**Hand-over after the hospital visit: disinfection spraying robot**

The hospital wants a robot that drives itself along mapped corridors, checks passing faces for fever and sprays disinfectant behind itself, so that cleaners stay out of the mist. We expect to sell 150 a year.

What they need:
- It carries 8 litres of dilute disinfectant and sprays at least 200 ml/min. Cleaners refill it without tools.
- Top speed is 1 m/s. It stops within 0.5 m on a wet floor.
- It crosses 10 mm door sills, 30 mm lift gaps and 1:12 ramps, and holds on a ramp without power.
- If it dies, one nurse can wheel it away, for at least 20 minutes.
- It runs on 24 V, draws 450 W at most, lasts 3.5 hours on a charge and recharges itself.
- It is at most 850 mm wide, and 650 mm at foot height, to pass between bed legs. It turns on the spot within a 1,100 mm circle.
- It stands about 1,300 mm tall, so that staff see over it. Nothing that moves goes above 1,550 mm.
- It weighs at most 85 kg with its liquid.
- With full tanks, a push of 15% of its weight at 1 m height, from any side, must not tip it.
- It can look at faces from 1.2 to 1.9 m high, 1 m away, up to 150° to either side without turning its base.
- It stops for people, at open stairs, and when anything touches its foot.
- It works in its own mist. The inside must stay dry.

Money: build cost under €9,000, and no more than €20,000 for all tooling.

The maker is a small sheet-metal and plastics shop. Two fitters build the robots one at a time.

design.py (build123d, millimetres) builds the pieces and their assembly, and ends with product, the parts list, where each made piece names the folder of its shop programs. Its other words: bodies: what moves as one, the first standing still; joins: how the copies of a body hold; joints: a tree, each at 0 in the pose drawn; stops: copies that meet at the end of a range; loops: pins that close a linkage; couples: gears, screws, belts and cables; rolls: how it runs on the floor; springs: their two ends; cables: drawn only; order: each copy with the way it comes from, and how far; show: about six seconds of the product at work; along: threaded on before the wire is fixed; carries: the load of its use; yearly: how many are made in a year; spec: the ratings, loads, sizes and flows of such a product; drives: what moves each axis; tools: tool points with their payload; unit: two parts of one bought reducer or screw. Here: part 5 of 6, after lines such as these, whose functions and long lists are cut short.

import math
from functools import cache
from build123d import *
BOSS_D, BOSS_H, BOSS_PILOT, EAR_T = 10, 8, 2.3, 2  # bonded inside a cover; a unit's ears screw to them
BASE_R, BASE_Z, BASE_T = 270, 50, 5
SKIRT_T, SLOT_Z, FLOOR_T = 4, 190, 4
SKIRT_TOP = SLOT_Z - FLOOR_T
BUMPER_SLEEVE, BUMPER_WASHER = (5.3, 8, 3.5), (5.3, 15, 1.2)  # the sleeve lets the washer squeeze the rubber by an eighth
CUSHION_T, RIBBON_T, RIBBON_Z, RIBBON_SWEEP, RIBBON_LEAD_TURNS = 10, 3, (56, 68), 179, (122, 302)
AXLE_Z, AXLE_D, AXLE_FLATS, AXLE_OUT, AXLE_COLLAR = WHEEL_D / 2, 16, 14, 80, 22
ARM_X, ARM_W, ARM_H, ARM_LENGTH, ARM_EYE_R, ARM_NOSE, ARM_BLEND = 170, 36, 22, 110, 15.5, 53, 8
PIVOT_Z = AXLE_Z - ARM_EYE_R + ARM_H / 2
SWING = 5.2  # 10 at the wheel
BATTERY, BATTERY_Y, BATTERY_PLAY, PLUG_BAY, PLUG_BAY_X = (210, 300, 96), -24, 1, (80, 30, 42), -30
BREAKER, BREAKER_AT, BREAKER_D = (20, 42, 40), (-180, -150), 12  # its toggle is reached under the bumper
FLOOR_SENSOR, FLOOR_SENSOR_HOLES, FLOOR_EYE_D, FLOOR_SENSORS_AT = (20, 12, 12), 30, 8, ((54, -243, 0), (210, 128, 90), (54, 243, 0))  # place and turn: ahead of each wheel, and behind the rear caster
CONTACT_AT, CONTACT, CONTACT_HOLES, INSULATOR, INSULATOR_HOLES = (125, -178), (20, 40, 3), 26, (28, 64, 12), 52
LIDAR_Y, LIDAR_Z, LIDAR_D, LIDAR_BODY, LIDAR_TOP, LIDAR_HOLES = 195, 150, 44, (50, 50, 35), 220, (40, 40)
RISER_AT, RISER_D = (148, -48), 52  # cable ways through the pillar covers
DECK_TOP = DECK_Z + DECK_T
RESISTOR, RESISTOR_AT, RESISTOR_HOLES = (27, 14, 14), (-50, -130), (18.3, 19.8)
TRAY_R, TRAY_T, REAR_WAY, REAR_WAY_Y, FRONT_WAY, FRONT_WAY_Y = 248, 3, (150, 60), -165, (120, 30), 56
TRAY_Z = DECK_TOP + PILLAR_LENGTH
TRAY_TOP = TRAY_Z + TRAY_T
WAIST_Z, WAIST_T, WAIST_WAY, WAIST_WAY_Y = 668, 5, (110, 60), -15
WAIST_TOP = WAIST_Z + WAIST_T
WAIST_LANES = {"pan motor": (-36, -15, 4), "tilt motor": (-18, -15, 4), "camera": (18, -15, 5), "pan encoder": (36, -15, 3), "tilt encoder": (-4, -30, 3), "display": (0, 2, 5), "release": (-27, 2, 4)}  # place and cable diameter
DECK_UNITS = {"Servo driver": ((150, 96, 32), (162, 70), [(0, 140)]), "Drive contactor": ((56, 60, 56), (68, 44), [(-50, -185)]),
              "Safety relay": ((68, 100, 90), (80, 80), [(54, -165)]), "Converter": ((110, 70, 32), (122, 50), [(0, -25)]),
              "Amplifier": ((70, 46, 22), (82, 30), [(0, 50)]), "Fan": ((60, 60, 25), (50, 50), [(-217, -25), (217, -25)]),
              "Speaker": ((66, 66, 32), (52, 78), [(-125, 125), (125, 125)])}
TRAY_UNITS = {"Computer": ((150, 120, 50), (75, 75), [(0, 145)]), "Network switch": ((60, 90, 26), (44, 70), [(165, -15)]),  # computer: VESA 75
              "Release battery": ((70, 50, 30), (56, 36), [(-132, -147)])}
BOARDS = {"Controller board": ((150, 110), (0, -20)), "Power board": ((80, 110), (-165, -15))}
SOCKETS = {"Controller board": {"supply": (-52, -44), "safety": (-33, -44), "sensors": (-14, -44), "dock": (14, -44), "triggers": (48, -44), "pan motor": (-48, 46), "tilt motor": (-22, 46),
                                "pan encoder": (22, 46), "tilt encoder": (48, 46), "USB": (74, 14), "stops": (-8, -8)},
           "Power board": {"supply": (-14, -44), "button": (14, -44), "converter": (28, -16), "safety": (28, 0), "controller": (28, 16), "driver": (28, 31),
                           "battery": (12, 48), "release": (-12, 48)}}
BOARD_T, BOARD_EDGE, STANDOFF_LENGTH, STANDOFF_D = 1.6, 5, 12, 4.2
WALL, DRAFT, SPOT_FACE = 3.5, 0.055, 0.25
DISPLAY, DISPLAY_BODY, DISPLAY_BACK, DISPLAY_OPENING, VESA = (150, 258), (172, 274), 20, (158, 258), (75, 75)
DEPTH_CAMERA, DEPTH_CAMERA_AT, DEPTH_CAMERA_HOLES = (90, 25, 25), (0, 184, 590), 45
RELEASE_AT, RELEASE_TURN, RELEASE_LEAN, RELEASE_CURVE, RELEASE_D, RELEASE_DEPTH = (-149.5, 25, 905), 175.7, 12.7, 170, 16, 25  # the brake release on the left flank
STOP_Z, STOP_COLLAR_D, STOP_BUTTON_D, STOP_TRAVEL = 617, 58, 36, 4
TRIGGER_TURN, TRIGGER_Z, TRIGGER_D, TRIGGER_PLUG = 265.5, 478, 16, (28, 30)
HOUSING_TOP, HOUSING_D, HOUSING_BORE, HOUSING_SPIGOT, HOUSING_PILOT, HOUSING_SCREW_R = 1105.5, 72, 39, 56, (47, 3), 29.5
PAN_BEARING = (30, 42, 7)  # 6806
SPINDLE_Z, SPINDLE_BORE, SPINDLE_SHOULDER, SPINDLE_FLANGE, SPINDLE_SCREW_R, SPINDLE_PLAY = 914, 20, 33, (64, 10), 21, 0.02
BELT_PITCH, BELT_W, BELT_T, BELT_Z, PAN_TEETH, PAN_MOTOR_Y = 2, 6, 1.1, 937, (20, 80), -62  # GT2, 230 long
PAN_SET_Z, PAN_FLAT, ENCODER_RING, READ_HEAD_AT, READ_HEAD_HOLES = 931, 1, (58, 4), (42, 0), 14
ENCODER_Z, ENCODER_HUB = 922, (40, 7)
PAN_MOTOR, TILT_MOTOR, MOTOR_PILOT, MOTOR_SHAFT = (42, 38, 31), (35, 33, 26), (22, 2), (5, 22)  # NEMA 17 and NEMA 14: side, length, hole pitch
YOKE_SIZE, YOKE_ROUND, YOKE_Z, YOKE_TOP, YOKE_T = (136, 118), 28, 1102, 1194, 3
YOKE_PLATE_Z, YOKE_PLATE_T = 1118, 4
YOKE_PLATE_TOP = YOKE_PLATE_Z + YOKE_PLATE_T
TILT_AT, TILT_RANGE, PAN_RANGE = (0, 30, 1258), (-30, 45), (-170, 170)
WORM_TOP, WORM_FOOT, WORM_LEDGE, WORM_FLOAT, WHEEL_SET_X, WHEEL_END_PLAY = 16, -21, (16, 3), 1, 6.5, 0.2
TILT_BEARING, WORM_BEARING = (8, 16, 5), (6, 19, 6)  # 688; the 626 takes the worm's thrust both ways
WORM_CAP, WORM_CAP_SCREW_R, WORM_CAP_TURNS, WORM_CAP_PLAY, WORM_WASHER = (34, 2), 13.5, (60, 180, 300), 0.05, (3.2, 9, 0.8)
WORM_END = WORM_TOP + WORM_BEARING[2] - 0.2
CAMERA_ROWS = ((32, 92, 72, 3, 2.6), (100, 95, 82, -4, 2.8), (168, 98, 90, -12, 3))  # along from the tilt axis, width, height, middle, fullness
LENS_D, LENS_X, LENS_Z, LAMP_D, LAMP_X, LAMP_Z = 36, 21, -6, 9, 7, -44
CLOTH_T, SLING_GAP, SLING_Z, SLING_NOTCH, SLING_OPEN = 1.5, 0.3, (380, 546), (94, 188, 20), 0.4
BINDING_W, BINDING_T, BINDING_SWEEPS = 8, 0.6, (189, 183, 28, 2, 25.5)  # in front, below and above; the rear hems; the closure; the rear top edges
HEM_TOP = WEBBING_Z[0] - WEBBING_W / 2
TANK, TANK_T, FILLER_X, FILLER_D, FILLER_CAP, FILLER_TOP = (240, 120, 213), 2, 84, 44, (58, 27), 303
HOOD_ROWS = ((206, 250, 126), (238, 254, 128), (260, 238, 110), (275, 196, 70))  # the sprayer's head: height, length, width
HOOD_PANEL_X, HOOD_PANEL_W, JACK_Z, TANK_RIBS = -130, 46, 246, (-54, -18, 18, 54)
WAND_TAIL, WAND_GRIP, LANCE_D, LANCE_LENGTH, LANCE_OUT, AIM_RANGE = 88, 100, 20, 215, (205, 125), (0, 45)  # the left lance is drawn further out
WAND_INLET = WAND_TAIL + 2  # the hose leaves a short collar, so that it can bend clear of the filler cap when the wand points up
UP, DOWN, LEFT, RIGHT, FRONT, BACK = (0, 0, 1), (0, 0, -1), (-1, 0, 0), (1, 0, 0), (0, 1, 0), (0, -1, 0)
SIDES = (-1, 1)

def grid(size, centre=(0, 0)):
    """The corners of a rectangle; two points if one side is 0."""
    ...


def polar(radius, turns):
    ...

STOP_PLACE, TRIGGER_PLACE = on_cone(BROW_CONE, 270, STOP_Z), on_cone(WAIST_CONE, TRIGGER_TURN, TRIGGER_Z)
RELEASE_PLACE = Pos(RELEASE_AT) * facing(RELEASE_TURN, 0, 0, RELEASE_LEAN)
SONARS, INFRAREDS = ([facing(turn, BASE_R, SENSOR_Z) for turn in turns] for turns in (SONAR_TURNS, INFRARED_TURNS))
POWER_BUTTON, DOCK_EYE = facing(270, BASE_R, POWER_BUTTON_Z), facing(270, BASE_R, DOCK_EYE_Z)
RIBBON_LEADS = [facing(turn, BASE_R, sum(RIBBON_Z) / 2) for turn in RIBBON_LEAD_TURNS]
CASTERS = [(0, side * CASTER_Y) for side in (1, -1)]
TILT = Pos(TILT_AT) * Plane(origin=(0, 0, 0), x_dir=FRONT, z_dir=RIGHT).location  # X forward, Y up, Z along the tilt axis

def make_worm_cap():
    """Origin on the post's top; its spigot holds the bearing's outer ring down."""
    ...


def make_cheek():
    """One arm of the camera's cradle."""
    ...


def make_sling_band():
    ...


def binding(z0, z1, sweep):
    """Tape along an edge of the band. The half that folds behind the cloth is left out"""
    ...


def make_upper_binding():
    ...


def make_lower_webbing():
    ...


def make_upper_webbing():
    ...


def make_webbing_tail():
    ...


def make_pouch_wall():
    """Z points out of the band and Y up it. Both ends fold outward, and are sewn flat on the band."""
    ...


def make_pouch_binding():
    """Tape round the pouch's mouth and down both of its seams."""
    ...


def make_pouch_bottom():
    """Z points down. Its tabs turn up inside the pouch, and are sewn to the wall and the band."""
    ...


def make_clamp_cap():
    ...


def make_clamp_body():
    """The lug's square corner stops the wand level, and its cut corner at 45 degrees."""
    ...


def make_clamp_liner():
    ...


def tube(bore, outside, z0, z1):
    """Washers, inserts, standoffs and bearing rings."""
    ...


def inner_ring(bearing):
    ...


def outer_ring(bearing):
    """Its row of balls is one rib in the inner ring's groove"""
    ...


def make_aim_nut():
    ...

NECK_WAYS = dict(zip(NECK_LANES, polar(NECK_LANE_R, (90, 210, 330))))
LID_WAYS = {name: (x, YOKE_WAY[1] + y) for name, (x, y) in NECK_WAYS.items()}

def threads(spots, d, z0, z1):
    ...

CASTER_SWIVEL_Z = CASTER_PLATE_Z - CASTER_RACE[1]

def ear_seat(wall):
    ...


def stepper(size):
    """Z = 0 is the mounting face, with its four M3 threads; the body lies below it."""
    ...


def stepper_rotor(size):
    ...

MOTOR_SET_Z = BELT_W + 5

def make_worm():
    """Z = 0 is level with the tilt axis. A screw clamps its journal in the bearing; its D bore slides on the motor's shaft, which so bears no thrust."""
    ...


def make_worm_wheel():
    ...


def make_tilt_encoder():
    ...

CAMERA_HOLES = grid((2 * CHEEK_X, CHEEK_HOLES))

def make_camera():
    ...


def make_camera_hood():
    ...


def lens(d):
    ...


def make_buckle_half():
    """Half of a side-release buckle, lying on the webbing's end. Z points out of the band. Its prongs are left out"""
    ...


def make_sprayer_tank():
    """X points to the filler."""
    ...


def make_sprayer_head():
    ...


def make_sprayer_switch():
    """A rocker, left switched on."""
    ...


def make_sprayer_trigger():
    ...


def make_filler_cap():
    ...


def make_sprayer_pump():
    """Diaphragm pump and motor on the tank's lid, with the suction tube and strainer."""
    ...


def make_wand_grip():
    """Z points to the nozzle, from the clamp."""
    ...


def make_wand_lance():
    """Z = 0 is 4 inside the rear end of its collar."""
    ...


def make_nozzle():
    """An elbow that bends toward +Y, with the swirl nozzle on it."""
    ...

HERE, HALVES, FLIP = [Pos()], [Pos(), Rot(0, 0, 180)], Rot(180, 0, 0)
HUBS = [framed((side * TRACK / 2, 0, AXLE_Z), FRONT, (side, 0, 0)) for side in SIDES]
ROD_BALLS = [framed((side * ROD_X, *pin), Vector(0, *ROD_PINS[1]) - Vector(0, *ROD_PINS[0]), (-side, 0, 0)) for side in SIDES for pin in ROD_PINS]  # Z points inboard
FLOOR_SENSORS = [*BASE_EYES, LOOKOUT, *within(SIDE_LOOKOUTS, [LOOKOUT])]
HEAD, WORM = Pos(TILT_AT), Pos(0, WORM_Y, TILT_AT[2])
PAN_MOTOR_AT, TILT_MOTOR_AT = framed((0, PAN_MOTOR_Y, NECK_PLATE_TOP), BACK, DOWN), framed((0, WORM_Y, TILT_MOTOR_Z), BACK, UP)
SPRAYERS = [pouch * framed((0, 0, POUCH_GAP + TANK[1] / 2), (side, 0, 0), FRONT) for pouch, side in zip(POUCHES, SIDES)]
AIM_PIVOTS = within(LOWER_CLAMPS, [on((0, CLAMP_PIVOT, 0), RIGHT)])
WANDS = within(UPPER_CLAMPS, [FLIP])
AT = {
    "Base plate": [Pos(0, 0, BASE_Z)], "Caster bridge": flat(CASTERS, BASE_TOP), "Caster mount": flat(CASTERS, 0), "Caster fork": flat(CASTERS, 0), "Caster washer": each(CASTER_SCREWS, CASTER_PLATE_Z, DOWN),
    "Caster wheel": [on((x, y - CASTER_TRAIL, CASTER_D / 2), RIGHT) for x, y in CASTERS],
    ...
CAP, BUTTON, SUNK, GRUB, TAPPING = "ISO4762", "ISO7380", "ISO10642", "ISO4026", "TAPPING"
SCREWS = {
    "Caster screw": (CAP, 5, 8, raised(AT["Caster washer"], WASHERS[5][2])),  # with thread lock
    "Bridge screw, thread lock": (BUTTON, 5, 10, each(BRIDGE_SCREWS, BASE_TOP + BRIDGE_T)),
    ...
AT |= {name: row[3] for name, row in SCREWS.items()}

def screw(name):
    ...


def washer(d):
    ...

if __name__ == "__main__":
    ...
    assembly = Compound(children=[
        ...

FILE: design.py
        *[at * inner_ring(WORM_BEARING) for at in AT["Worm bearing inner ring"]],  # Worm bearing inner ring
        *[at * outer_ring(WORM_BEARING) for at in AT["Worm bearing outer ring"]],  # Worm bearing outer ring
        *[at * stepper(TILT_MOTOR) for at in AT["Tilt motor"]],  # Tilt motor
        *[at * stepper_rotor(TILT_MOTOR) for at in AT["Tilt rotor"]],  # Tilt rotor
        *[at * make_worm() for at in AT["Worm"]],  # Worm
        *[at * make_worm_cap() for at in AT["Worm cap"]],  # Worm cap
        *[at * tube(*WORM_WASHER[:2], 0, WORM_WASHER[2]) for at in AT["Worm washer"]],  # Worm washer
        *[at * make_worm_wheel() for at in AT["Worm wheel"]],  # Worm wheel
        *[at * make_tilt_encoder() for at in AT["Tilt encoder"]],  # Tilt encoder
        *[at * tube(TILT_BEARING[0] + 0.02, 14, 0, 8) for at in AT["Tilt encoder hub"]],  # Tilt encoder hub
        *[at * make_cheek() for at in AT["Cheek"]],  # Cheek
        *[at * make_camera() for at in AT["Camera"]],  # Camera
        *[at * make_camera_hood() for at in AT["Camera hood"]],  # Camera hood
        *[at * lens(LENS_D) for at in AT["Lens"]],  # Lens
        *[at * lens(LAMP_D) for at in AT["Lamp"]],  # Lamp
        *[at * make_sling_band() for at in AT["Sling band"]],  # Sling band
        *[at * make_pouch_wall() for at in AT["Pouch wall"]],  # Pouch wall
        *[at * make_pouch_bottom() for at in AT["Pouch bottom"]],  # Pouch bottom
        *[at * make_pouch_binding() for at in AT["Pouch binding"]],  # Pouch binding
        *[at * make_upper_binding() for at in AT["Upper binding"]],  # Upper binding
        *[at * binding(SLING_Z[0], SLING_Z[0] + BINDING_W, BINDING_SWEEPS[0]) for at in AT["Lower binding"]],  # Lower binding
        *[at * binding(SLING_Z[0], HEM_TOP, BINDING_SWEEPS[2]) for at in AT["Hem binding"]],  # Hem binding
        *[at * binding(HEM_TOP, SLING_Z[1] - BINDING_W, BINDING_SWEEPS[3]) for at in AT["Closure binding"]],  # Closure binding
        *[at * binding(SLING_Z[1] - BINDING_W, SLING_Z[1], BINDING_SWEEPS[4]) for at in AT["Rear top binding"]],  # Rear top binding
        *[at * make_lower_webbing() for at in AT["Lower webbing"]],  # Lower webbing
        *[at * make_upper_webbing() for at in AT["Upper webbing"]],  # Upper webbing
        *[at * make_webbing_tail() for at in AT["Webbing tail"]],  # Webbing tail
        *[at * make_buckle_half() for at in AT["Buckle"]],  # Buckle
        *[at * make_sprayer_tank() for at in AT["Sprayer tank"]],  # Sprayer tank
        *[at * make_sprayer_head() for at in AT["Sprayer head"]],  # Sprayer head
        *[at * make_sprayer_pump() for at in AT["Sprayer pump"]],  # Sprayer pump
        *[at * make_sprayer_switch() for at in AT["Sprayer switch"]],  # Sprayer switch
        *[at * make_sprayer_trigger() for at in AT["Sprayer trigger"]],  # Sprayer trigger
        *[at * make_filler_cap() for at in AT["Filler cap"]],  # Filler cap
        *[at * make_clamp_body() for at in AT["Clamp body"]],  # Clamp body
        *[at * make_clamp_cap() for at in AT["Clamp cap"]],  # Clamp cap
        *[at * make_clamp_liner() for at in AT["Clamp liner"]],  # Clamp liner
        *[at * tube(5.3, 11, 0, 0.5) for at in AT["Aim washer"]],  # Aim washer
        *[at * make_aim_nut() for at in AT["Aim nut"]],  # Aim nut
        *[at * make_wand_grip() for at in AT["Wand grip"]],  # Wand grip
        *[at * make_wand_lance() for at in AT["Wand lance"]],  # Wand lance
        *[at * make_nozzle() for at in AT["Nozzle"]],  # Nozzle
        *[at * tube(*BUMPER_SLEEVE[:2], 0, BUMPER_SLEEVE[2]) for at in AT["Bumper sleeve"]],  # Bumper sleeve
        *[at * tube(*BUMPER_WASHER[:2], 0, BUMPER_WASHER[2]) for at in AT["Bumper washer"]],  # Bumper washer
        *[at * washer(3) for at in AT["Diffuser washer"]],  # Diffuser washer
        *[at * washer(4) for at in AT["Anchor washer"]],  # Anchor washer
        *[at * tube(4.3, 9, 0, 0.5) for at in AT["Rib washer"]],  # Rib washer
        *[at * screw("Caster screw") for at in AT["Caster screw"]],  # Caster screw
        *[at * screw("Bridge screw, thread lock") for at in AT["Bridge screw, thread lock"]],  # Bridge screw, thread lock
        *[at * screw("Pivot bracket screw, thread lock") for at in AT["Pivot bracket screw, thread lock"]],  # Pivot bracket screw, thread lock
        *[at * screw("Axle cap screw, thread lock") for at in AT["Axle cap screw, thread lock"]],  # Axle cap screw, thread lock
        *[at * screw("Tie rod bolt") for at in AT["Tie rod bolt"]],  # Tie rod bolt
        *[at * screw("Cross bar screw, thread lock") for at in AT["Cross bar screw, thread lock"]],  # Cross bar screw, thread lock
        *[at * screw("Spring post screw, thread lock") for at in AT["Spring post screw, thread lock"]],  # Spring post screw, thread lock
        *[at * screw("Mudguard screw") for at in AT["Mudguard screw"]],  # Mudguard screw
        *[at * screw("Strap screw") for at in AT["Strap screw"]],  # Strap screw
        *[at * screw("Rail screw, thread lock") for at in AT["Rail screw, thread lock"]],  # Rail screw, thread lock
        *[at * screw("End plate screw") for at in AT["End plate screw"]],  # End plate screw
        *[at * screw("Floor sensor screw") for at in AT["Floor sensor screw"]],  # Floor sensor screw
        *[at * screw("Lookout screw") for at in AT["Lookout screw"]],  # Lookout screw
        *[at * screw("Side lookout screw") for at in AT["Side lookout screw"]],  # Side lookout screw
        *[at * screw("Resistor screw") for at in AT["Resistor screw"]],  # Resistor screw
        *[at * screw("Ear screw") for at in AT["Ear screw"]],  # Ear screw
        *[at * screw("Fuse screw") for at in AT["Fuse screw"]],  # Fuse screw
        *[at * screw("Insulator screw") for at in AT["Insulator screw"]],  # Insulator screw
        *[at * screw("Contact screw") for at in AT["Contact screw"]],  # Contact screw
        *[at * screw("Lidar screw") for at in AT["Lidar screw"]],  # Lidar screw
        *[at * screw("Lidar bracket screw") for at in AT["Lidar bracket screw"]],  # Lidar bracket screw
        *[at * screw("Pillar screw, thread lock") for at in AT["Pillar screw, thread lock"]],  # Pillar screw, thread lock
        *[at * screw("Skirt screw") for at in AT["Skirt screw"]],  # Skirt screw
        *[at * screw("Slot floor screw") for at in AT["Slot floor screw"]],  # Slot floor screw
        *[at * screw("Bumper screw") for at in AT["Bumper screw"]],  # Bumper screw
        *[at * screw("Deck unit screw") for at in AT["Deck unit screw"]],  # Deck unit screw
        *[at * screw("Fan screw") for at in AT["Fan screw"]],  # Fan screw
        *[at * screw("Diffuser screw") for at in AT["Diffuser screw"]],  # Diffuser screw
        *[at * screw("Post screw, thread lock") for at in AT["Post screw, thread lock"]],  # Post screw, thread lock
        *[at * screw("Tray unit screw") for at in AT["Tray unit screw"]],  # Tray unit screw
        *[at * screw("Board screw") for at in AT["Board screw"]],  # Board screw
        *[at * screw("Shell bracket screw") for at in AT["Shell bracket screw"]],  # Shell bracket screw
        *[at * screw("Stand screw") for at in AT["Stand screw"]],  # Stand screw
        *[at * screw("Shelf screw") for at in AT["Shelf screw"]],  # Shelf screw
        *[at * screw("Depth camera screw") for at in AT["Depth camera screw"]],  # Depth camera screw
        *[at * screw("Trim screw") for at in AT["Trim screw"]],  # Trim screw
        *[at * screw("Lug screw") for at in AT["Lug screw"]],  # Lug screw
        *[at * screw("Front shell screw") for at in AT["Front shell screw"]],  # Front shell screw
        *[at * screw("Sling anchor") for at in AT["Sling anchor"]],  # Sling anchor
        *[at * screw("Display screw") for at in AT["Display screw"]],  # Display screw
        *[at * screw("Bulkhead screw") for at in AT["Bulkhead screw"]],  # Bulkhead screw
        *[at * screw("Front rib screw") for at in AT["Front rib screw"]],  # Front rib screw
        *[at * screw("Rear rib screw") for at in AT["Rear rib screw"]],  # Rear rib screw
        *[at * screw("Housing screw") for at in AT["Housing screw"]],  # Housing screw
        *[at * screw("Pan motor screw") for at in AT["Pan motor screw"]],  # Pan motor screw
        *[at * screw("Encoder head screw") for at in AT["Encoder head screw"]],  # Encoder head screw
        *[at * screw("Neck screw") for at in AT["Neck screw"]],  # Neck screw
        *[at * screw("Pulley set screw, thread lock") for at in AT["Pulley set screw, thread lock"]],  # Pulley set screw, thread lock
        *[at * screw("Shaft set screw, thread lock") for at in AT["Shaft set screw, thread lock"]],  # Shaft set screw, thread lock
        *[at * screw("Worm screw, thread lock") for at in AT["Worm screw, thread lock"]],  # Worm screw, thread lock
        *[at * screw("Worm cap screw") for at in AT["Worm cap screw"]],  # Worm cap screw
        *[at * screw("Worm wheel set screw, thread lock") for at in AT["Worm wheel set screw, thread lock"]],  # Worm wheel set screw, thread lock
        *[at * screw("Spindle screw") for at in AT["Spindle screw"]],  # Spindle screw
        *[at * screw("Spacer screw") for at in AT["Spacer screw"]],  # Spacer screw
        *[at * screw("Yoke screw") for at in AT["Yoke screw"]],  # Yoke screw
        *[at * screw("Tilt base screw") for at in AT["Tilt base screw"]],  # Tilt base screw
        *[at * screw("Tilt post screw") for at in AT["Tilt post screw"]],  # Tilt post screw
        *[at * screw("Tilt motor screw") for at in AT["Tilt motor screw"]],  # Tilt motor screw
        *[at * screw("Bearing cap screw") for at in AT["Bearing cap screw"]],  # Bearing cap screw
        *[at * screw("Tilt encoder screw") for at in AT["Tilt encoder screw"]],  # Tilt encoder screw
        *[at * screw("Cheek set screw, thread lock") for at in AT["Cheek set screw, thread lock"]],  # Cheek set screw, thread lock
        *[at * screw("Camera screw") for at in AT["Camera screw"]],  # Camera screw
        *[at * screw("Clamp screw") for at in AT["Clamp screw"]],  # Clamp screw
        *[at * screw("Aim bolt") for at in AT["Aim bolt"]],  # Aim bolt
    ])


# ================================================================ the product

def copies(*names):
    """Copy names: a piece's name gives all of its copies, and (name, 1, 3) those two."""
    return [f"{n if isinstance(n, str) else n[0]}-{k}" for n in names for k in (range(1, len(AT[n]) + 1) if isinstance(n, str) else n[1:])]


def place_of(copy):
    name, number = copy.rsplit("-", 1)
    return Plane(AT[name][int(number) - 1])


def xyz(vector):
    return [round(v, 4) + 0.0 for v in vector]


def put(way, travel, *names, **more):
    return {"put": [n for n in names if n[0] == "@"] or copies(*names), "from": xyz(way), "travel": travel, **more}


def fit(name, travel=30, way=1):
    """Each copy comes along its own axis."""
    steps = {}
    for copy in copies(name):
        steps.setdefault(tuple(xyz(place_of(copy).z_dir * way)), []).append(copy)
    return [{"put": same, "from": list(along), "travel": travel} for along, same in steps.items()]


def first(*names):
    return {"put": copies(*names)}


def wound(*names):
    return {"put": copies(*names), "in_place": "wound"}


def group(name, *steps):
    return {"group": name, "steps": flattened(steps)}


def flattened(steps):
    return [s for step in steps for s in (flattened(step) if isinstance(step, list) else [step])]


def joined(kind, a, b):
    """Joins copy to copy, or several copies to one."""
    a, b = copies(a), copies(b)
    return [[copy, b[k * len(b) // len(a)], kind] for k, copy in enumerate(a)]


def made(material, finish, *names, **more):
    return {name: {"folder": name.lower().replace(" ", "_"), "material": material, "finish": finish, **more} for name in names}


def unit(bought, **parts):
    """The parts of one bought unit: finish, material, grams, and threads if it has any."""
    return {name.replace("_", " "): {"bought": bought, **dict(zip(("finish", "material", "grams", "threads"), row))} for name, row in parts.items()}


def male(d, pitch, z0, z1, x=0):
    return [{"male": True, "d": d, "pitch": pitch, "from": [x, 0, z0], "to": [x, 0, z1]}]


def female(d, pitch, a, b):
    return [{"male": False, "d": d, "pitch": pitch, "from": list(a), "to": list(b)}]


def electric(name, bought, finish, material, grams):
    return {name: {"bought": bought, "finish": finish, "material": material, "grams": grams, **({"threads": threads(grid(TRAY_UNITS[name][1]), 4, 0, 10)} if name in TRAY_UNITS else {})}}


WHITE, BLACK, BLUE = "#f1f2f4 paint", "black plastic", "#7d98a8 plastic"
STEEL, ALLOY, SHEET_ALLOY, BAR_STEEL = "mild steel S235", "aluminium 6061-T6", "aluminium 5052-H32", "free-cutting steel 11SMnPb30"
A2 = {"material": "stainless steel 304", "finish": "stainless steel"}  # the robot works in its own mist
SPRAYER = "electric pump sprayer 4 L, 120 ml/min at 3 bar, 24 V 6 W by a DC jack"

PIECES = {
    **made(STEEL, "dark grey paint", "Base plate"),
    **made(STEEL, "zinc steel", "Caster bridge", "Pivot bracket", "Cross bar", "Battery strap", "Battery end plate", "Lidar bracket", "Shell bracket", "Display stand", "Depth camera shelf", "Lookout bracket", "Side lookout bracket", "Bulkhead", "Neck plate"),
    **made("structural steel S355", "zinc steel", "Swing arm", "Torque arm", "Axle cap"),
    **made(BAR_STEEL, "zinc steel", "Pillar", "Spring post"),
    **made("stainless steel 303", "stainless steel", "Pivot pin"),
    **made("stainless steel 420", "stainless steel", "Tilt shaft"),
    **made("spring steel", "zinc steel", "Suspension spring"),
    **made(SHEET_ALLOY, "aluminium", "Upper deck", "Electronics tray", "Waist deck", "Yoke plate", "Trim ring", "Neck ring", "Mudguard"),
    **made("aluminium 6063-T6", "aluminium", "Lower post", "Upper post"),
    **made(ALLOY, "aluminium", "Battery rail", "Pan housing", "Pan spindle", "Head spacer", "Large side cap", "Small side cap"),
    **made(ALLOY, WHITE, "Tilt base", "Tilt post", "Worm cap"),
    **made(ALLOY, "black paint", "Bearing cap", "Cheek"),
    **made(ALLOY, "black anodised aluminium", "Clamp body", "Clamp cap"),
    **made("ABS", WHITE, "Front skirt", "Rear skirt", "Slot floor", "Pillar cover", "Body front shell", "Body rear shell", "Torso front shell", "Torso rear shell", "Neck sleeve", "Yoke tub", "Yoke lid"),
    **made("ABS", "white plastic", "Skirt post", "Screw boss", "Fan duct", "Front lug", "Rear lug", "Left front rib", "Right front rib", "Left rear rib", "Right rear rib"),
    **made("ABS", "#a4a8ac plastic", "Sensor band"),
    **made("ABS", BLACK, "Lidar collar"),
    **made("acrylic", "#101114 plastic", "Screen surround"),
    **made("PC", "#101114 plastic", "Sensor window"),
    **made("acrylic", "#dfeaff plastic", "Light diffuser"),
    **made("acetal (POM)", BLACK, "Contact insulator"),
    **made("copper", "nickel", "Charging contact"),
    **made("rubber EPDM", "black rubber", "Bumper", "Rubber stop", "Cable membrane"),
    **made("foam", "black rubber", "Battery pad"),
    **made("silicone", "#e0603a plastic", "Clamp liner"),
    **made("fabric", "#b4b6b8 fabric", "Sling band", "Pouch wall", "Pouch bottom"),
    **made("fabric", "#7b7e82 fabric", "Lower webbing", "Upper webbing", "Webbing tail"),
    **made("FR4", "green plastic", "Controller board", "Power board"),

    **{name: {"bought": f"{standard} {'M' * (standard != TAPPING)}{d}x{length}", **({} if standard == GRUB else A2)} for name, (standard, d, length, _) in SCREWS.items()},
    **{name: {"bought": bought, **(A2 if name.endswith(("washer", "Aim nut", "Tie rod nut")) else {})} for name, bought in {
        "Pivot clip": "DIN6799 8", "Skirt insert": "INSERT M4x8", "Lug insert": "INSERT M4x8", "Rib insert": "INSERT M4x8", "Yoke insert": "INSERT M3x6", "Standoff": "STANDOFF M3x12",
        "Tie rod nut": "ISO7040 M6", "Stand nut": "CLINCH M4", "Shelf nut": "CLINCH M4", "Bulkhead nut": "CLINCH M4",
        "Rib dowel": "ISO2338 4x16", "Aim washer": "DIN137 M5", "Rib washer": "DIN137 M4", "Aim nut": "DIN466 M5",
        "Diffuser washer": "ISO7089 M3", "Anchor washer": "ISO7089 M4", "Caster washer": "ISO7089 M5"}.items()},
    **unit("stainless ball bearing 688-2RS, 8 x 16 x 5", Tilt_bearing_inner_ring=("steel", "stainless steel", 1.3), Tilt_bearing_outer_ring=("steel", "stainless steel", 2.5)),
    **unit("stainless ball bearing 626-2RS, 6 x 19 x 6", Worm_bearing_inner_ring=("steel", "stainless steel", 2.2), Worm_bearing_outer_ring=("steel", "stainless steel", 6)),
    **unit("radial shaft seal DIN 3760, 8 x 14 x 4, FKM with a stainless spring", Tilt_seal=("black rubber", "rubber FKM", 1)),
    **unit("stainless ball bearing 6806-2RS, 30 x 42 x 7", Pan_bearing_inner_ring=("steel", "stainless steel", 9), Pan_bearing_outer_ring=("steel", "stainless steel", 15)),
    **{name: {"bought": "hardened dowel pin ISO 8734, 3 x 12", "finish": "steel", "material": "bearing steel 100Cr6", "grams": 0.7} for name in ("Fixed stop pin", "Moving stop pin")},
    **unit("large washer ISO 7093 M5, A2", Bumper_washer=("stainless steel", "stainless steel", 1.5)), **unit("spacer sleeve 5.3 x 8 x 3.5, A2", Bumper_sleeve=("stainless steel", "stainless steel", 0.8)),
    **unit("flanged sintered bronze bush 10 x 12 x 10", Pivot_bush=("bronze", "bronze", 4)), **unit("large washer ISO 7093 M3, A2", Worm_washer=("stainless steel", "stainless steel", 0.35)),
    **unit("flanged sintered bronze bush 16 x 18 x 12", Axle_bush=("bronze", "bronze", 6)),
    **unit("tie rod with two rod ends M6, ISO 12240-4, set to 116 between centres", Tie_rod=("zinc steel", "steel", 62), Tie_rod_ball=("steel", "bearing steel 100Cr6", 5)),
    **unit("brushless hub servo motor 160 x 45, 24 V 200 W, 5 N m, with spring-applied brake 4 N m 24 V 8 W, Hall sensors and 1024-line encoder, IP54, shaft 16 e7", Hub_stator=("steel", "steel", 1300), Hub_drum=("black paint", "aluminium", 495),
           Hub_flux_ring=("steel", "steel", 255), Hub_brake=("zinc steel", "steel", 190), Hub_brake_disc=("steel", "steel", 40),
           Hub_cover=("black paint", "aluminium", 350), Hub_magnets=("nickel", "steel", 150), Tyre=("black rubber", "rubber", 400), Hub_bearing_inner_ring=("steel", "steel", 15), Hub_bearing_outer_ring=("steel", "steel", 25)),
    **unit("swivel caster 63 x 30, 80 kg, polyurethane tread", Caster_mount=("zinc steel", "steel", 130), Caster_fork=("zinc steel", "steel", 110), Caster_wheel=(BLACK, "PA6", 100)),
    **unit("LiFePO4 battery 24 V 40 Ah with protection board, thermistor, charge and current gauge on CAN, and a keyed seven-pole plug", Battery=("#27477a plastic", "ABS", 10000)),
    **unit("circuit breaker and main switch 40 A 65 V DC, sealed toggle, with terminal boots", Main_breaker=(BLACK, "PA6", 70, male(BREAKER_D, 0.75, 0, -BASE_T - 6))),
    **unit("panel nut M12 x 0.75", Breaker_nut=("nickel", "brass", 4, female(BREAKER_D, 0.75, (0, 0, 0), (0, 0, 4)))),
    **unit("blade fuse 10 A 58 V in its holder", Branch_fuse=(BLACK, "PA6", 40)),
    **unit("blocking diode 60 V 20 A and fuse 10 A in one sealed holder", Charge_diode=(BLACK, "PA6", 70)),
    **unit("planar lidar, 20 m, 5 W, power over Ethernet, with a switching output for its stop field", Lidar=(BLACK, "ABS", 170, threads(grid(LIDAR_HOLES), 3, 0, 8))),
    **unit("ribbon switch, two wires with end resistor, self-adhesive", Bumper_switch=("yellow plastic", "rubber", 55)),
    **unit("ultrasonic range sensor 5 V", Ultrasonic_sensor=("#9a9da1 plastic", "ABS", 22)),
    **unit("infrared obstacle sensor 5 V", Infrared_sensor=("#6c7075 plastic", "ABS", 35)),
    **unit("infrared time-of-flight sensor 24 V 0.3 W, to 2 m, IP65, with a series switching output that is closed while it sees the floor at the taught distance", Floor_sensor=(BLACK, "ABS", 5)),
    **unit("infrared dock receiver 5 V", Dock_sensor=("#17181b plastic", "ABS", 5)),
    **unit("latching push switch 22 mm, 24 V 5 A", Power_button=("white plastic", "PA6", 25, male(22, 1, 0, -30))),
    **unit("panel nut M22 x 1", Power_button_nut=(BLACK, "PA6", 2, female(22, 1, (0, 0, 0), (0, 0, 4))), Stop_switch_nut=(BLACK, "PA6", 2, female(22, 1, (0, 0, 0), (0, 0, 4)))),
    **unit("panel nut M16 x 1", Trigger_socket_nut=("nickel", "brass", 5, female(TRIGGER_D, 1, (0, 0, 0), (0, 0, 4))), Release_button_nut=("nickel", "brass", 5, female(RELEASE_D, 1, (0, 0, 0), (0, 0, 4)))),
    **unit("flush momentary push switch 16 mm, 24 V 2 A, one make and one break contact, IP67", Release_button=("white plastic", "PA6", 12, male(RELEASE_D, 1, 0, -RELEASE_DEPTH))),
    **unit("emergency stop switch 22 mm, two normally closed contacts, latching, turn to release", Stop_switch=("#f39a1e plastic", "PA6", 45, male(22, 1, 0, -30)), Stop_button=("#d8241c plastic", "PA6", 12)),
    **unit("RJ45 and USB 2.0 panel socket", Service_socket=("white plastic", "ABS", 15)), **unit("rubber blanking plug for an oblong hole 52 x 14", Service_plug=("#e9eaec plastic", "rubber EPDM", 4)),
    **unit("panel socket, four poles, keyed, IP67", Trigger_socket=("nickel", "brass", 18, male(TRIGGER_D, 1, 0, -20))),
    **unit("keyed plug, four poles", Trigger_plug=("white plastic", "ABS", 15)),
    **electric("Servo driver", "two-channel servo driver 24 V, 15 A, 30 A peak, CAN, with a logic supply of its own, quick-stop and safe-torque-off inputs, encoder outputs and a brake output", "black paint", "aluminium", 450),
    **electric("Drive contactor", "DC contactor 24 V coil 2 W, 80 A", BLACK, "PA6", 280),
    **unit("wire-wound resistor 22 ohm 25 W in an aluminium case", Precharge_resistor=("aluminium", "aluminium", 14)),
    **electric("Release battery", "backup battery module 24 V 1 A, 10 Wh LiFePO4, with its own charger, protection board and thermistor", "#27477a plastic", "ABS", 160),
    **electric("Safety relay", "configurable two-channel safety relay 24 V with edge, field and floor inputs, a speed and direction monitor for two encoders, monitored reset, signal contacts and timed outputs",
               "yellow plastic", "PA6", 350),
    **electric("Converter", "DC converter 24 V to 12 V 10 A with fused outputs", "aluminium", "aluminium", 300),
    **electric("Amplifier", "audio amplifier 12 V, 2 x 5 W", "black paint", "aluminium", 60),
    **electric("Fan", "fan 60 x 25, 12 V 2 W", BLACK, "PBT-GF30", 60), **unit("fan filter 60 in a magnet frame, with a water-repellent mat, IP54", Fan_filter=(BLACK, "ABS", 12)),
    **unit("self-adhesive fan guard 60, magnetic stainless steel 430", Fan_guard=("stainless steel", "stainless steel 430", 13)),
    **electric("Speaker", "boxed loudspeaker 4 ohm 5 W", BLACK, "ABS", 130),
    **electric("Computer", "fanless computer 12 V 35 W with Wi-Fi and CAN", "dark grey paint", "aluminium", 1100),
    **electric("Network switch", "five-port PoE Ethernet switch 12 V 20 W", "dark grey paint", "steel", 180),
    **unit("Wi-Fi stud antenna, M6", Antenna=(BLACK, "ABS", 12, male(6, 1, 0, -WAIST_T - 3))),
    **unit("side-bending LED strip 12 V 6 W, self-adhesive", Light_strip=("white plastic", "silicone", 25)),
    **unit("touch display 11.6 inch, 12 V 8 W, VESA 75", Display=("#14161c plastic", "ABS", 850, threads(grid(VESA), 4, -DISPLAY_BACK, 8 - DISPLAY_BACK))),
    **unit("stereo depth camera, USB 5 V 3 W", Depth_camera=("aluminium", "aluminium", 72, threads(grid((DEPTH_CAMERA_HOLES, 0)), 3, 0, 7))),
    **unit("slot nut M5 for slot 6, with a sprung ball", Slot_nut=("zinc steel", "steel", 3, threads([(0, 0)], 5, -0.5, -5.8))),
    **unit("stepper motor NEMA 17, 0.4 N m, 1.2 A", Pan_motor=("black paint", "steel", 210, threads(grid((PAN_MOTOR[2],) * 2), 3, 0, -6)), Pan_rotor=("steel", "steel", 70)),
    **unit("stepper motor NEMA 14, 0.18 N m, 0.8 A, sealed IP54", Tilt_motor=("black paint", "steel", 130, threads(grid((TILT_MOTOR[2],) * 2), 3, 0, -6)), Tilt_rotor=("steel", "steel", 40)),
    **unit("GT2 pulley, 20 teeth, bore 5", Motor_pulley=("aluminium", "aluminium", 6, female(3, 0.5, (0, -7, MOTOR_SET_Z), (0, -2.5, MOTOR_SET_Z)))),
    **unit("GT2 pulley, 80 teeth, bore 30", Pan_pulley=("aluminium", "aluminium", 62, [t for side in SIDES for t in female(4, 0.7, (side * 22, 0, PAN_SET_Z - BELT_Z), (side * 15, 0, PAN_SET_Z - BELT_Z))])),
    **unit("toothed belt GT2, 230 x 6", Pan_belt=("black rubber", "rubber", 3)),
    **unit("magnetic absolute ring encoder 5 V, bore 30", Pan_encoder_ring=("steel", "steel", 70, female(3, 0.5, *((0, -d / 2, -ENCODER_HUB[1] / 2) for d in (ENCODER_HUB[0], PAN_BEARING[0])))),
           Pan_encoder_head=(BLACK, "PA6", 10)),
    **unit("magnetic absolute kit encoder 5 V, bore 8", Tilt_encoder=(BLACK, "PA6", 12), Tilt_encoder_hub=("steel", "steel", 6)),
    **unit("worm reducer set 30:1, module 1, self-locking, the wheel on a slip hub set to 4 N m", Worm=("steel", "steel", 38, threads([(0, 0)], 3, WORM_END, WORM_END - 8)), Worm_wheel=("bronze", "bronze", 58, female(4, 0.7, (-9, 0, WHEEL_SET_X), (-4, 0, WHEEL_SET_X)))),
    **unit("visible and thermal network camera, 8 W, power over Ethernet", Camera=("#1a1b1e paint", "aluminium", 780, [t for x, z in CAMERA_HOLES for t in female(4, 0.7, (x, CAMERA_ROWS[0][0], z), (x, CAMERA_ROWS[0][0] + 11, z))]),
           Camera_hood=(WHITE, "ABS", 50), Lens=("#2a3140 plastic", "glass", 5), Lamp=("clear", "glass", 1)),
    **unit("push-in rubber grommet for a hole of 10", Base_grommet=("black rubber", "rubber", 0.5)), **unit("rubber membrane grommet for a hole of 26, three ways", Lid_grommet=("black rubber", "rubber", 1.5)),
    **unit("rubber grommet for a hole of 52", Riser_grommet=("black rubber", "rubber", 4)), **unit("split rubber cable grip 20, three holes", Cable_grip=("black rubber", "rubber", 3)),
    **unit("rubber edging for sheet 3, 400 long", Rear_edging=("black rubber", "rubber", 8)), **unit("rubber edging for sheet 3, 280 long", Front_edging=("black rubber", "rubber", 6)),
    **{name: {"bought": f"self-adhesive closed-cell EPDM foam tape {size}", "finish": "#c8cacc fabric", "material": "foam", "grams": grams} for name, size, grams in (
        ("Bumper cushion", "12 x 10, 850 long", 14), ("Body seam tape", "3.5 x 1.5, 480 long", 0.4), ("Torso seam tape", "3.5 x 1.5, 420 long", 0.3),
        ("Lower waist tape", "3.5 x 1.5, 1200 long", 1), ("Upper waist tape", "5 x 1.5, 1180 long", 1.2), ("Display tape", "3 x 1.5, 830 long", 0.5))},
    **unit("self-adhesive vent 16 of water-repellent polyester mesh", Vent_membrane=("white plastic", "fabric", 0.1)),
    **{name: {"bought": f"polyester binding tape 16, {length} long", "finish": "#d6d3c8 fabric", "material": "fabric", "grams": round(length / 250, 1)} for name, length in (
        ("Upper binding", 800), ("Lower binding", 880), ("Hem binding", 130), ("Rear top binding", 110), ("Closure binding", 160), ("Pouch binding", 840))},
    **unit("side-release buckle 40", Buckle=(BLACK, "acetal (POM)", 10)),
    **unit(SPRAYER, Sprayer_tank=("#d9d4dc plastic", "HDPE", 330, male(FILLER_D, 3, FILLER_TOP - 3, FILLER_TOP - FILLER_CAP[1], FILLER_X)), Sprayer_head=(BLUE, "PP", 420), Sprayer_pump=(BLACK, "PA6", 260),
           Sprayer_switch=(BLACK, "PA6", 1), Sprayer_trigger=("#2b3238 plastic", "PP", 2), Filler_cap=("#f0c020 plastic", "PP", 22, female(FILLER_D, 3, (0, 0, -FILLER_CAP[1]), (0, 0, -3)))),
    **unit("telescopic spray wand with swirl nozzle", Wand_grip=(BLUE, "PP", 45), Wand_lance=(BLUE, "PP", 55), Nozzle=("#8fa3ad plastic", "PP", 8)),
}

HANDS = (("left", 1), ("right", 2))
ENDS = (("front", 1), ("rear", 2))


def pair(name, k, count=2):
    """The k-th run of copies of a piece."""
    return (name, *range(count * (k - 1) + 1, count * k + 1))


BODIES = {
    "chassis": copies("Base plate"),
    "swing frame": copies("Swing arm", "Cross bar", "Cross bar screw, thread lock", "Pivot bush", "Axle bush"),
    **{f"{hand} stator": copies(("Hub stator", k), ("Hub brake", k), pair("Hub bearing inner ring", k), ("Torque arm", k), ("Axle cap", k), pair("Axle cap screw, thread lock", k),
                                *((f"Tie rod {name}", 2 * k - 1) for name in ("ball", "bolt", "nut"))) for hand, k in HANDS},
    **{f"{hand} tie rod": copies(("Tie rod", k)) for hand, k in HANDS},
    **{f"{hand} wheel": copies(("Hub drum", k), ("Hub cover", k), ("Hub flux ring", k), ("Hub magnets", k), ("Hub brake disc", k), ("Tyre", k), pair("Hub bearing outer ring", k)) for hand, k in HANDS},
    **{f"{end} caster fork": copies(("Caster fork", k)) for end, k in ENDS},
    **{f"{end} caster wheel": copies(("Caster wheel", k)) for end, k in ENDS},
    "pan rotor": copies("Pan rotor", "Motor pulley", ("Shaft set screw, thread lock", 1)),
    "head": copies("Pan spindle", "Pan bearing inner ring", "Moving stop pin", "Cable grip", "Pan pulley", "Pulley set screw, thread lock", "Pan encoder ring", "Yoke plate", "Spindle screw", "Yoke tub", "Yoke lid", "Yoke insert", "Lid grommet", "Yoke screw",
                   "Head spacer", "Spacer screw", "Tilt base", "Tilt base screw", "Tilt post", "Tilt post screw", "Bearing cap", "Bearing cap screw", "Tilt bearing outer ring", "Tilt seal", "Worm bearing outer ring",
                   "Tilt motor", "Tilt motor screw", "Tilt encoder", "Tilt encoder screw", "Worm cap", "Worm cap screw", ("Shaft set screw, thread lock", 2)),
    "tilt rotor": copies("Tilt rotor", "Worm", "Worm washer", "Worm screw, thread lock", "Worm bearing inner ring"),
    "camera": copies("Tilt shaft", "Tilt bearing inner ring", "Worm wheel", "Worm wheel set screw, thread lock", "Tilt encoder hub", "Cheek", "Cheek set screw, thread lock", "Camera", "Camera hood", "Lens", "Lamp", "Camera screw"),
    # The bought wand's lance telescopes and its nozzle swivels; they are listed as they are set
    **{f"{hand} wand": copies(("Clamp body", k + 2), ("Clamp cap", k + 2), ("Clamp liner", k + 2), pair("Clamp screw", k + 2), ("Wand grip", k), ("Wand lance", k), ("Nozzle", k)) for hand, k in HANDS},
    "stop button": copies("Stop button"),
}

JOINS = sum([
    joined("press", "Pivot bush", "Swing arm"), joined("press", "Axle bush", "Swing arm"), joined("magnet", "Fan filter", "Fan guard"),
    joined("glue", ("Rubber stop", 1, 2), "Base plate"), joined("glue", ("Rubber stop", 3, 4), "Spring post"), joined("glue", "Battery pad", "Battery end plate"),
    joined("glue", "Skirt post", "Front skirt")[:4], joined("glue", "Skirt post", "Rear skirt")[4:], joined("glue", "Sensor band", "Front skirt"), joined("glue", "Lidar collar", "Slot floor"),
    joined("glue", "Screw boss", "Front skirt")[:14], joined("glue", pair("Screw boss", 8), "Rear skirt"), joined("glue", pair("Screw boss", 9), "Body rear shell"), joined("glue", "Pillar cover", "Slot floor"),
    # Self-adhesive strips and seals
    joined("glue", "Body seam tape", "Body front shell"), joined("glue", "Torso seam tape", "Torso front shell"), joined("glue", "Lower waist tape", "Trim ring"), joined("glue", "Upper waist tape", "Trim ring"),
    joined("glue", "Display tape", "Display"), joined("glue", "Vent membrane", "Torso rear shell"), joined("glue", "Fan guard", "Upper deck"),
    joined("glue", ("Bumper cushion", 1), "Front skirt"), joined("glue", ("Bumper cushion", 2), "Rear skirt"), joined("glue", "Bumper switch", "Bumper cushion"), joined("glue", "Light strip", "Upper deck"),
    # The knurled inserts are melted in
    joined("press", "Skirt insert", "Skirt post"), joined("press", ("Lug insert", 1, 2), "Front lug"), joined("press", ("Lug insert", 3, 4), "Rear lug"), joined("press", "Yoke insert", "Yoke lid"),
    *(joined("press", pair("Rib insert", k), f"{hand.title()} front rib") for hand, k in HANDS),
    # Self-clinching parts
    joined("press", "Stand nut", "Display stand"), joined("press", "Shelf nut", "Depth camera shelf"), joined("press", "Bulkhead nut", "Bulkhead"), joined("press", "Standoff", "Electronics tray"),
    # Shells
    joined("glue", "Front lug", "Body front shell"), joined("glue", "Rear lug", "Body rear shell"), joined("glue", "Sensor window", "Body front shell"),
    joined("glue", ("Large side cap", 1, 2), "Body front shell"), joined("glue", "Small side cap", "Body front shell"), joined("glue", ("Large side cap", 3, 4), "Torso front shell"),
    *(joined("glue", f"{hand} {end} rib", f"Torso {end} shell") for hand in ("Left", "Right") for end in ("front", "rear")), *(joined("glue", ("Rib dowel", k), f"{hand.title()} rear rib") for hand, k in HANDS),
    joined("glue", "Screen surround", "Torso front shell"), joined("glue", "Neck ring", "Neck sleeve"),
    # Head; the glue is a retaining compound
    joined("press", "Pan bearing outer ring", "Pan housing"), joined("press", "Fixed stop pin", "Pan housing"), joined("press", "Moving stop pin", "Pan spindle"),
    joined("glue", ("Pan bearing inner ring", 2), "Pan spindle"), joined("glue", "Tilt encoder hub", "Tilt shaft"), joined("press", ("Tilt seal", 1), "Tilt post"), joined("press", ("Tilt seal", 2), "Bearing cap"),
    joined("press", ("Tilt bearing outer ring", 1), "Tilt post"), joined("press", ("Tilt bearing outer ring", 2), "Bearing cap"), joined("press", "Worm bearing outer ring", "Tilt post"),
    # Cable guards
    joined("press", "Base grommet", "Base plate"), joined("press", "Cable grip", "Pan spindle"), joined("glue", "Cable membrane", "Waist deck"), joined("press", "Service plug", "Body rear shell"),
    # Sling and sprayers
    joined("sew", "Pouch wall", "Sling band"), joined("sew", "Pouch bottom", "Pouch wall"), joined("sew", "Pouch bottom", "Sling band"), joined("sew", "Lower webbing", "Sling band"), joined("sew", "Upper webbing", "Sling band"),
    joined("sew", "Webbing tail", ("Lower webbing", 2)), joined("sew", ("Buckle", 1, 2), "Lower webbing"), joined("sew", ("Buckle", 3, 4), "Upper webbing"),  # one half of each buckle adjusts on its webbing
    *(joined("sew", f"{edge} binding", "Sling band") for edge in ("Upper", "Lower", "Hem", "Rear top", "Closure")), joined("sew", "Pouch binding", "Pouch wall"),
    joined("press", "Trigger plug", "Trigger socket"),  # the plug latches
    # Inside the bought sprayer these are screws and clips
    joined("press", "Sprayer head", "Sprayer tank"), joined("press", "Sprayer pump", "Sprayer tank"), joined("press", "Sprayer switch", "Sprayer head"), joined("press", "Sprayer trigger", "Sprayer head"),
    joined("rests", "Sprayer tank", "Pouch bottom"), joined("clamp", "Clamp body", "Clamp liner"), joined("clamp", ("Clamp liner", 1, 2), "Sprayer head"), joined("clamp", ("Clamp liner", 3, 4), "Wand grip"),
], [])


def hinge(name, parent, body, place, axis=None, **more):
    place = Plane(place)
    return {"name": name, "type": "hinge", "on": parent, "moves": body, "at": xyz(place.origin), "axis": xyz(axis or place.z_dir), **more}


JOINTS = [
    hinge("suspension", "chassis", "swing frame", Pos(0, ARM_LENGTH, PIVOT_Z), RIGHT, range=[-SWING, SWING]),
    *(hinge(f"{hand} axle", "swing frame", f"{hand} stator", Pos((2 * k - 3) * ARM_X, 0, AXLE_Z), RIGHT) for hand, k in HANDS),
    *(hinge(f"{hand} tie rod", "chassis", f"{hand} tie rod", ROD_BALLS[2 * k - 1], RIGHT) for hand, k in HANDS),
    *(hinge(f"{hand} wheel", f"{hand} stator", f"{hand} wheel", HUBS[k - 1], LEFT) for hand, k in HANDS),
    *(hinge(f"{end} caster swivel", "chassis", f"{end} caster fork", Pos(*CASTERS[k - 1], CASTER_SWIVEL_Z)) for end, k in ENDS),
    *(hinge(f"{end} caster wheel", f"{end} caster fork", f"{end} caster wheel", AT["Caster wheel"][k - 1], LEFT) for end, k in ENDS),
    # The controller keeps these ranges; beyond them the pan meets its pins, and a pushed camera slips on the worm wheel's hub
    hinge("pan", "chassis", "head", Pos(0, 0, HOUSING_TOP), range=list(PAN_RANGE)),
    hinge("pan rotor", "chassis", "pan rotor", PAN_MOTOR_AT, UP),
    hinge("tilt", "head", "camera", TILT, range=list(TILT_RANGE)),
    hinge("tilt rotor", "head", "tilt rotor", WORM),
    *(hinge(f"{hand} wand aim", "chassis", f"{hand} wand", AIM_PIVOTS[k - 1], range=list(AIM_RANGE), holds_by=copies(("Clamp body", k + 2, k))) for hand, k in HANDS),
    hinge("stop", "chassis", "stop button", STOP_PLACE * FLIP, type="slide", range=[0, STOP_TRAVEL], holds_by=copies("Stop button", "Stop switch")),
]


def lead(d, finish, start, *way):
    """A cable from its start, along the points of its way, to its end, which is given last. A body's name puts the points after it on that body."""
    body, stations = "chassis", []
    for item in flattened([start, *way[:-1], way[-1][::-1]]):
        if isinstance(item, str):
            body = item
        else:
            stations.append((body, Vector(item)))
    runs = [(b - a).normalized() for (_, a), (_, b) in zip(stations, stations[1:])]
    ways = [runs[0], runs[0], *(u + v for u, v in zip(runs[1:-2], runs[2:-1])), runs[-1], runs[-1]]
    return {"d": d, "finish": finish, "through": [[body, [round(v, 1) for v in p], xyz(w.normalized())] for (body, p), w in zip(stations, ways)]}


def end(point, way, frame=Pos(), out=8):
    """A cable's end, and the straight way out of it."""
    return [(frame * Pos(Vector(point) + Vector(way) * k)).position for k in (0, out)]


def port(name, way, across=0, along=0, copy=1):
    """A terminal on a side of a cased unit."""
    size = Vector((DECK_UNITS | TRAY_UNITS)[name][0])
    shift = Vector(across, along, 0) if way == UP else Vector(across, 0, 0) if way[1] else Vector(0, across, 0)
    return end(Vector(*(w * s / 2 for w, s in zip(way, size))) + shift + Vector(0, 0, size.Z / 2), way, AT[name][copy - 1])


def socket(board_name, name, across=0):
    x, y = SOCKETS[board_name][name]
    return end((x + across, y, BOARD_T + 6), UP, AT[board_name][0], 14)


def riser(side, k):
    """The k-th lane up through a pillar cover."""
    (x, y), = polar(15, [60 * k])
    return [(side * (RISER_AT[0] + x), RISER_AT[1] + y, z) for z in (SKIRT_TOP - 8, DECK_TOP + 8)]


def through_tray(x, y=REAR_WAY_Y):
    return [(x, y, TRAY_Z - 8), (x, y, TRAY_TOP + 3)]


def through_waist(name):
    return [(*WAIST_LANES[name][:2], z) for z in (WAIST_Z - 30, WAIST_Z, WAIST_TOP + 8, WAIST_TOP + 30)]


def through_neck(name):
    """A lane from the waist up the spindle; the cable twists over its length."""
    x, y = NECK_WAYS[name]
    return [through_waist(name), (x, y, SPINDLE_Z - 25), (x, y, SPINDLE_Z + 5), "head", (x, y, YOKE_PLATE_Z - 16), (x, y, YOKE_PLATE_Z), (x, y, YOKE_PLATE_TOP + 6),
            *((*LID_WAYS[name], YOKE_TOP - YOKE_T - below) for below in (12, 0))]


def behind_skirt(place, x=0):
    return end((x, 0, ear_seat(SKIRT_T) - EAR_T), DOWN, place)


def floor_port(copy, side):
    """One of the two sockets on a floor sensor's back."""
    return end((5 * side, 0, -FLOOR_SENSOR[2]), DOWN, FLOOR_SENSORS[copy - 1], 3)


def on_sprayer(k, *points):
    return [(SPRAYERS[k] * Pos(p)).position for p in points]


def coil(centre, radius, first_turn, last_turn, pitch):
    """Turns of hose that hang flat behind the robot."""
    return [(centre[0] + x, centre[1] - pitch * (turn - first_turn) / 360, centre[2] + z) for turn in range(first_turn, last_turn, 45) for x, z in polar(radius, [turn])]


def hose_ends(k):
    return end((HOOD_ROWS[1][1] / 2 + 3, 0, HOOD_ROWS[1][0] + 2), UP, SPRAYERS[k]), [*end((0, 0, -WAND_INLET), DOWN, WANDS[k]), f"{HANDS[k][0]} wand"]


RED, LEAD, GREY, HOSE = "red rubber", "black rubber", "grey rubber", "#9cc3d2 plastic"
CONTROLLER, POWER = BOARDS
BATTERY_POLES = [end((PLUG_BAY_X + x, PLUG_BAY[1] - BATTERY[1] / 2, 72), BACK, AT["Battery"][0], 30) for x in (-28, -14, 14, 28, 0)]  # plus, minus, charge minus, charge plus, CAN
FUSE_POLES, DIODE_POLES, BREAKER_POLES = ([end((0, y, z), UP, AT[name][0]) for y in (-12, 12)] for name, z in (("Branch fuse", 30), ("Charge diode", 30), ("Main breaker", BREAKER[2])))
SERVICE_BACK, JACK = ear_seat(WALL) - EAR_T, (HOOD_PANEL_X, 0, JACK_Z)
FRONT_SENSORS = sorted(SONARS + INFRAREDS, key=lambda place: place.position.X)

# Rails and leads
#   24 V from the battery, through the 40 A main breaker: the drive contactor and servo driver (2 x 8 A, 30 A peak), and by a 10 A fuse the power board (7.5 A); the minus leads meet at the servo driver
#   24 V from the power board, through the power button: safety relay, floor sensors and contactor coil (0.4 A), controller board with both steppers and both sprayer pumps (2.5 A), converter (4 A),
#     and the servo driver's logic and encoders with the release battery's charger (0.4 A), which so stay alive when the contactor is open
#   30 V 8 A from the charging contacts to the battery's charge input, fused 10 A; the diode keeps the contacts dead off the dock
#   12 V 10 A from the converter: computer, network switch, amplifier, fans and light strip. The switch feeds lidar and camera (PoE), the computer the display and depth camera (USB-C)
#   5 V 0.5 A from the controller board: pan and tilt encoders, the seven ultrasonic and infrared sensors (I2C, an address each) and the dock sensor
#   Hub motors, their encoders and their brakes (2 x 0.35 A, in the motor cables): servo driver. Two diodes on the power board feed the brakes from its brake output or from the release button
#   24 V 0.7 A from the release battery, while the release button is held: both brakes open for half an hour, also with the breaker off or the battery flat. The button's break contact opens the safety relay
#   Pan and tilt steppers: two DRV8825 on the controller board. Sprayer pumps: its two relays, by the trigger socket; it reads their current, which falls when a tank is empty
#   The battery tells its charge, current and temperature on the servo driver's CAN bus, and so whether the dock is charging it
#   The lidar's stop field, the two bumper switches and the two loops of floor sensors (six in the base, three lookouts) end at the safety relay. It cuts the steppers and pumps, orders the servo driver's
#     quick stop (0.6 s from 1 m/s) and, at standstill or after 1 s, its safe torque off, which closes the brakes. The contactor stays shut
#   The stop button and the release button also drop the contactor, after 1 s. Before it closes again, the relay charges the driver through the precharge resistor (1.2 A, 0.5 s)
#   Nothing is muted. The relay watches both wheel encoders: it allows 0.1 m/s in reverse, and after a trip 0.1 m/s away from the side that tripped. The driver speeds up at 0.5 m/s2
#   The controller board only reads the cause and asks for the reset, after the stop button at a touch on the display
#   A cable with several cores is drawn as one, and without its plugs, ties and service loops
CABLES = [
    # battery, breaker, contactor, driver and hub motors
    lead(6, RED, BATTERY_POLES[0], (-90, -202, 154), (-155, -184, 142), BREAKER_POLES[0]),
    lead(6, RED, BREAKER_POLES[1], (-168, -100, 140), riser(-1, 5), (-130, -90, 305), (-95, -160, 335), port("Drive contactor", UP, -16, 10)),
    lead(6, RED, port("Drive contactor", UP, 4, 10), (-52, -130, 325), (-62, -40, 290), (-56, 45, 252), port("Servo driver", BACK, -56)),
    lead(6, LEAD, BATTERY_POLES[1], (-82, -212, 165), (-138, -175, 162), (-145, -105, 150), riser(-1, 4), (-112, -40, 285), (-66, 10, 272), (-45, 55, 250), port("Servo driver", BACK, -44)),
    *(lead(7, LEAD, port("Servo driver", BACK, side * 68), (side * 72, 35, 256), (side * 100, -5, 285), (side * 132, -28, 275), riser(side, 2)[::-1], (side * 134, -38, 142), (side * 114, -27, 108),
           f"{hand} stator", (side * 117, -8, 88), end((0, 0, -AXLE_OUT), DOWN, HUBS[k - 1], 1)) for (hand, k), side in zip(HANDS, SIDES)),
    lead(4, GREY, BATTERY_POLES[4], (-78, -224, 174), (-146, -178, 174), (-136, -90, 158), riser(-1, 3), (-100, -25, 272), (-56, 15, 290), (-44, 70, 296), port("Servo driver", UP, -40, -40)),
    # charging; the leads are soldered to the backs of the contacts
    lead(4, RED, end((0, 0, CONTACT[2]), UP, AT["Charging contact"][1], 26), (134, -174, 104), (162, -159, 116), DIODE_POLES[0]),
    lead(4, RED, DIODE_POLES[1], (162, -146, 135), (118, -188, 155), (25, -200, 157), BATTERY_POLES[3]),
    lead(4, LEAD, end((0, 0, CONTACT[2]), UP, AT["Charging contact"][0], 26), (-108, -198, 110), (-42, -212, 142), BATTERY_POLES[2]),
    # power board
    lead(5, RED, port("Drive contactor", UP, -16, -10), (-94, -192, 322), FUSE_POLES[0]),
    lead(5, RED, FUSE_POLES[1], (-100, -178, 340), through_tray(-66, -178), (-100, -160, 465), (-165, -95, 478), socket(POWER, "supply", -2.5)),
    lead(5, LEAD, port("Servo driver", UP, -22.5, -40), (-18, 70, 335), through_tray(-16, FRONT_WAY_Y), (-35, 45, 470), (-110, 10, 505), (-165, -40, 485), socket(POWER, "supply", 2.5)),
    lead(5, GREY, end((0, 0, -30), DOWN, POWER_BUTTON), (-35, -208, 122), (-110, -208, 130), (-170, -165, 162), (-178, -100, 158), riser(-1, 0), (-130, -125, 330), (-85, -142, 365), through_tray(-66, -152), (-85, -140, 445), (-130, -100, 465), socket(POWER, "button")),
    lead(5, GREY, port("Converter", BACK, -45), (-40, -115, 290), through_tray(-54, -150), (-62, -115, 470), (-115, -55, 475), socket(POWER, "converter")),
    lead(4, GREY, port("Safety relay", UP, -12, 24), (0, -146, 365), through_tray(-42, -150), (-50, -110, 485), (-112, -25, 485), socket(POWER, "safety")),
    lead(4, GREY, socket(POWER, "controller"), (-110, 0, 462), (-68, -48, 462), socket(CONTROLLER, "supply")),
    lead(4, GREY, port("Servo driver", UP, -4.5, -40), (-4, 72, 335), through_tray(-4, FRONT_WAY_Y - 6), (-18, 39, 438), (-60, 38, 452), (-115, 28, 458), socket(POWER, "driver")),
    # brake release
    lead(4, GREY, port("Release battery", UP, -20), (-175, -100, 500), (-178, -10, 505), socket(POWER, "battery")),
    lead(4, GREY, socket(POWER, "release"), (-120, 22, 545), through_waist("release"), (-45, 2, 790), (-85, 12, 878), end((0, 0, -RELEASE_DEPTH), DOWN, RELEASE_PLACE)),
    # stop circuit
    lead(3, RED, port("Safety relay", LEFT, 35), end((RESISTOR[0] / 2, 0, RESISTOR[2] / 2), RIGHT, AT["Precharge resistor"][0])),
    lead(3, RED, end((-RESISTOR[0] / 2, 0, RESISTOR[2] / 2), LEFT, AT["Precharge resistor"][0], 3), (-80, -134, 258), (-62, -142, 296), (-48, -152, 308), port("Drive contactor", UP, 16, 10)),
    lead(4, GREY, port("Safety relay", FRONT, 20), (72, -50, 285), (64, 30, 305), (59, 80, 300), port("Servo driver", UP, 58.5, -40)),  # wheel encoders
    lead(4, GREY, port("Safety relay", UP, -12, -10), (15, -180, 350), (-22, -192, 335), port("Drive contactor", UP, 16, -10)),
    lead(4, GREY, port("Safety relay", UP, -12, 8), (5, -162, 370), through_tray(-28), (-30, -125, 460), (-32, -85, 462), socket(CONTROLLER, "safety")),
    lead(3, "yellow rubber", port("Safety relay", UP, 12, 24), (60, -110, 360), (40, -20, 335), (26, 75, 310), port("Servo driver", UP, 22.5, -40)),
    lead(5, "yellow rubber", port("Safety relay", UP, 0, -22), through_tray(40, -182), (25, -160, 500), (5, -135, 570), end((0, 0, -42), DOWN, STOP_PLACE)),
    lead(3, "yellow rubber", end((0, 0, CUSHION_T), DOWN, RIBBON_LEADS[0], 22), (-132, 192, 90), (-140, 150, 130), (-142, 60, 160), (-152, 0, 160), riser(-1, 1), (-150, -45, 310), (-85, -70, 365), (20, -120, 382), port("Safety relay", UP, 12, 8)),
    lead(3, "yellow rubber", end((0, 0, CUSHION_T), DOWN, RIBBON_LEADS[1], 22), (134, -196, 84), (148, -140, 112), riser(1, 5), (130, -110, 320), (80, -165, 355), port("Safety relay", UP, 12, -10)),
    lead(3, "yellow rubber", end((14, -LIDAR_BODY[1] / 2, 6), BACK, AT["Lidar"][0]), (40, 146, 156), (110, 138, 156), (128, 70, 154), (142, 12, 150), (128, -24, 154), riser(1, 3), (100, -58, 320), (56, -108, 372), port("Safety relay", UP, 0, 24)),
    lead(5, GREY, port("Safety relay", UP, 0, 8), through_tray(28, -150), (22, -110, 475), (2, -52, 482), socket(CONTROLLER, "stops")),
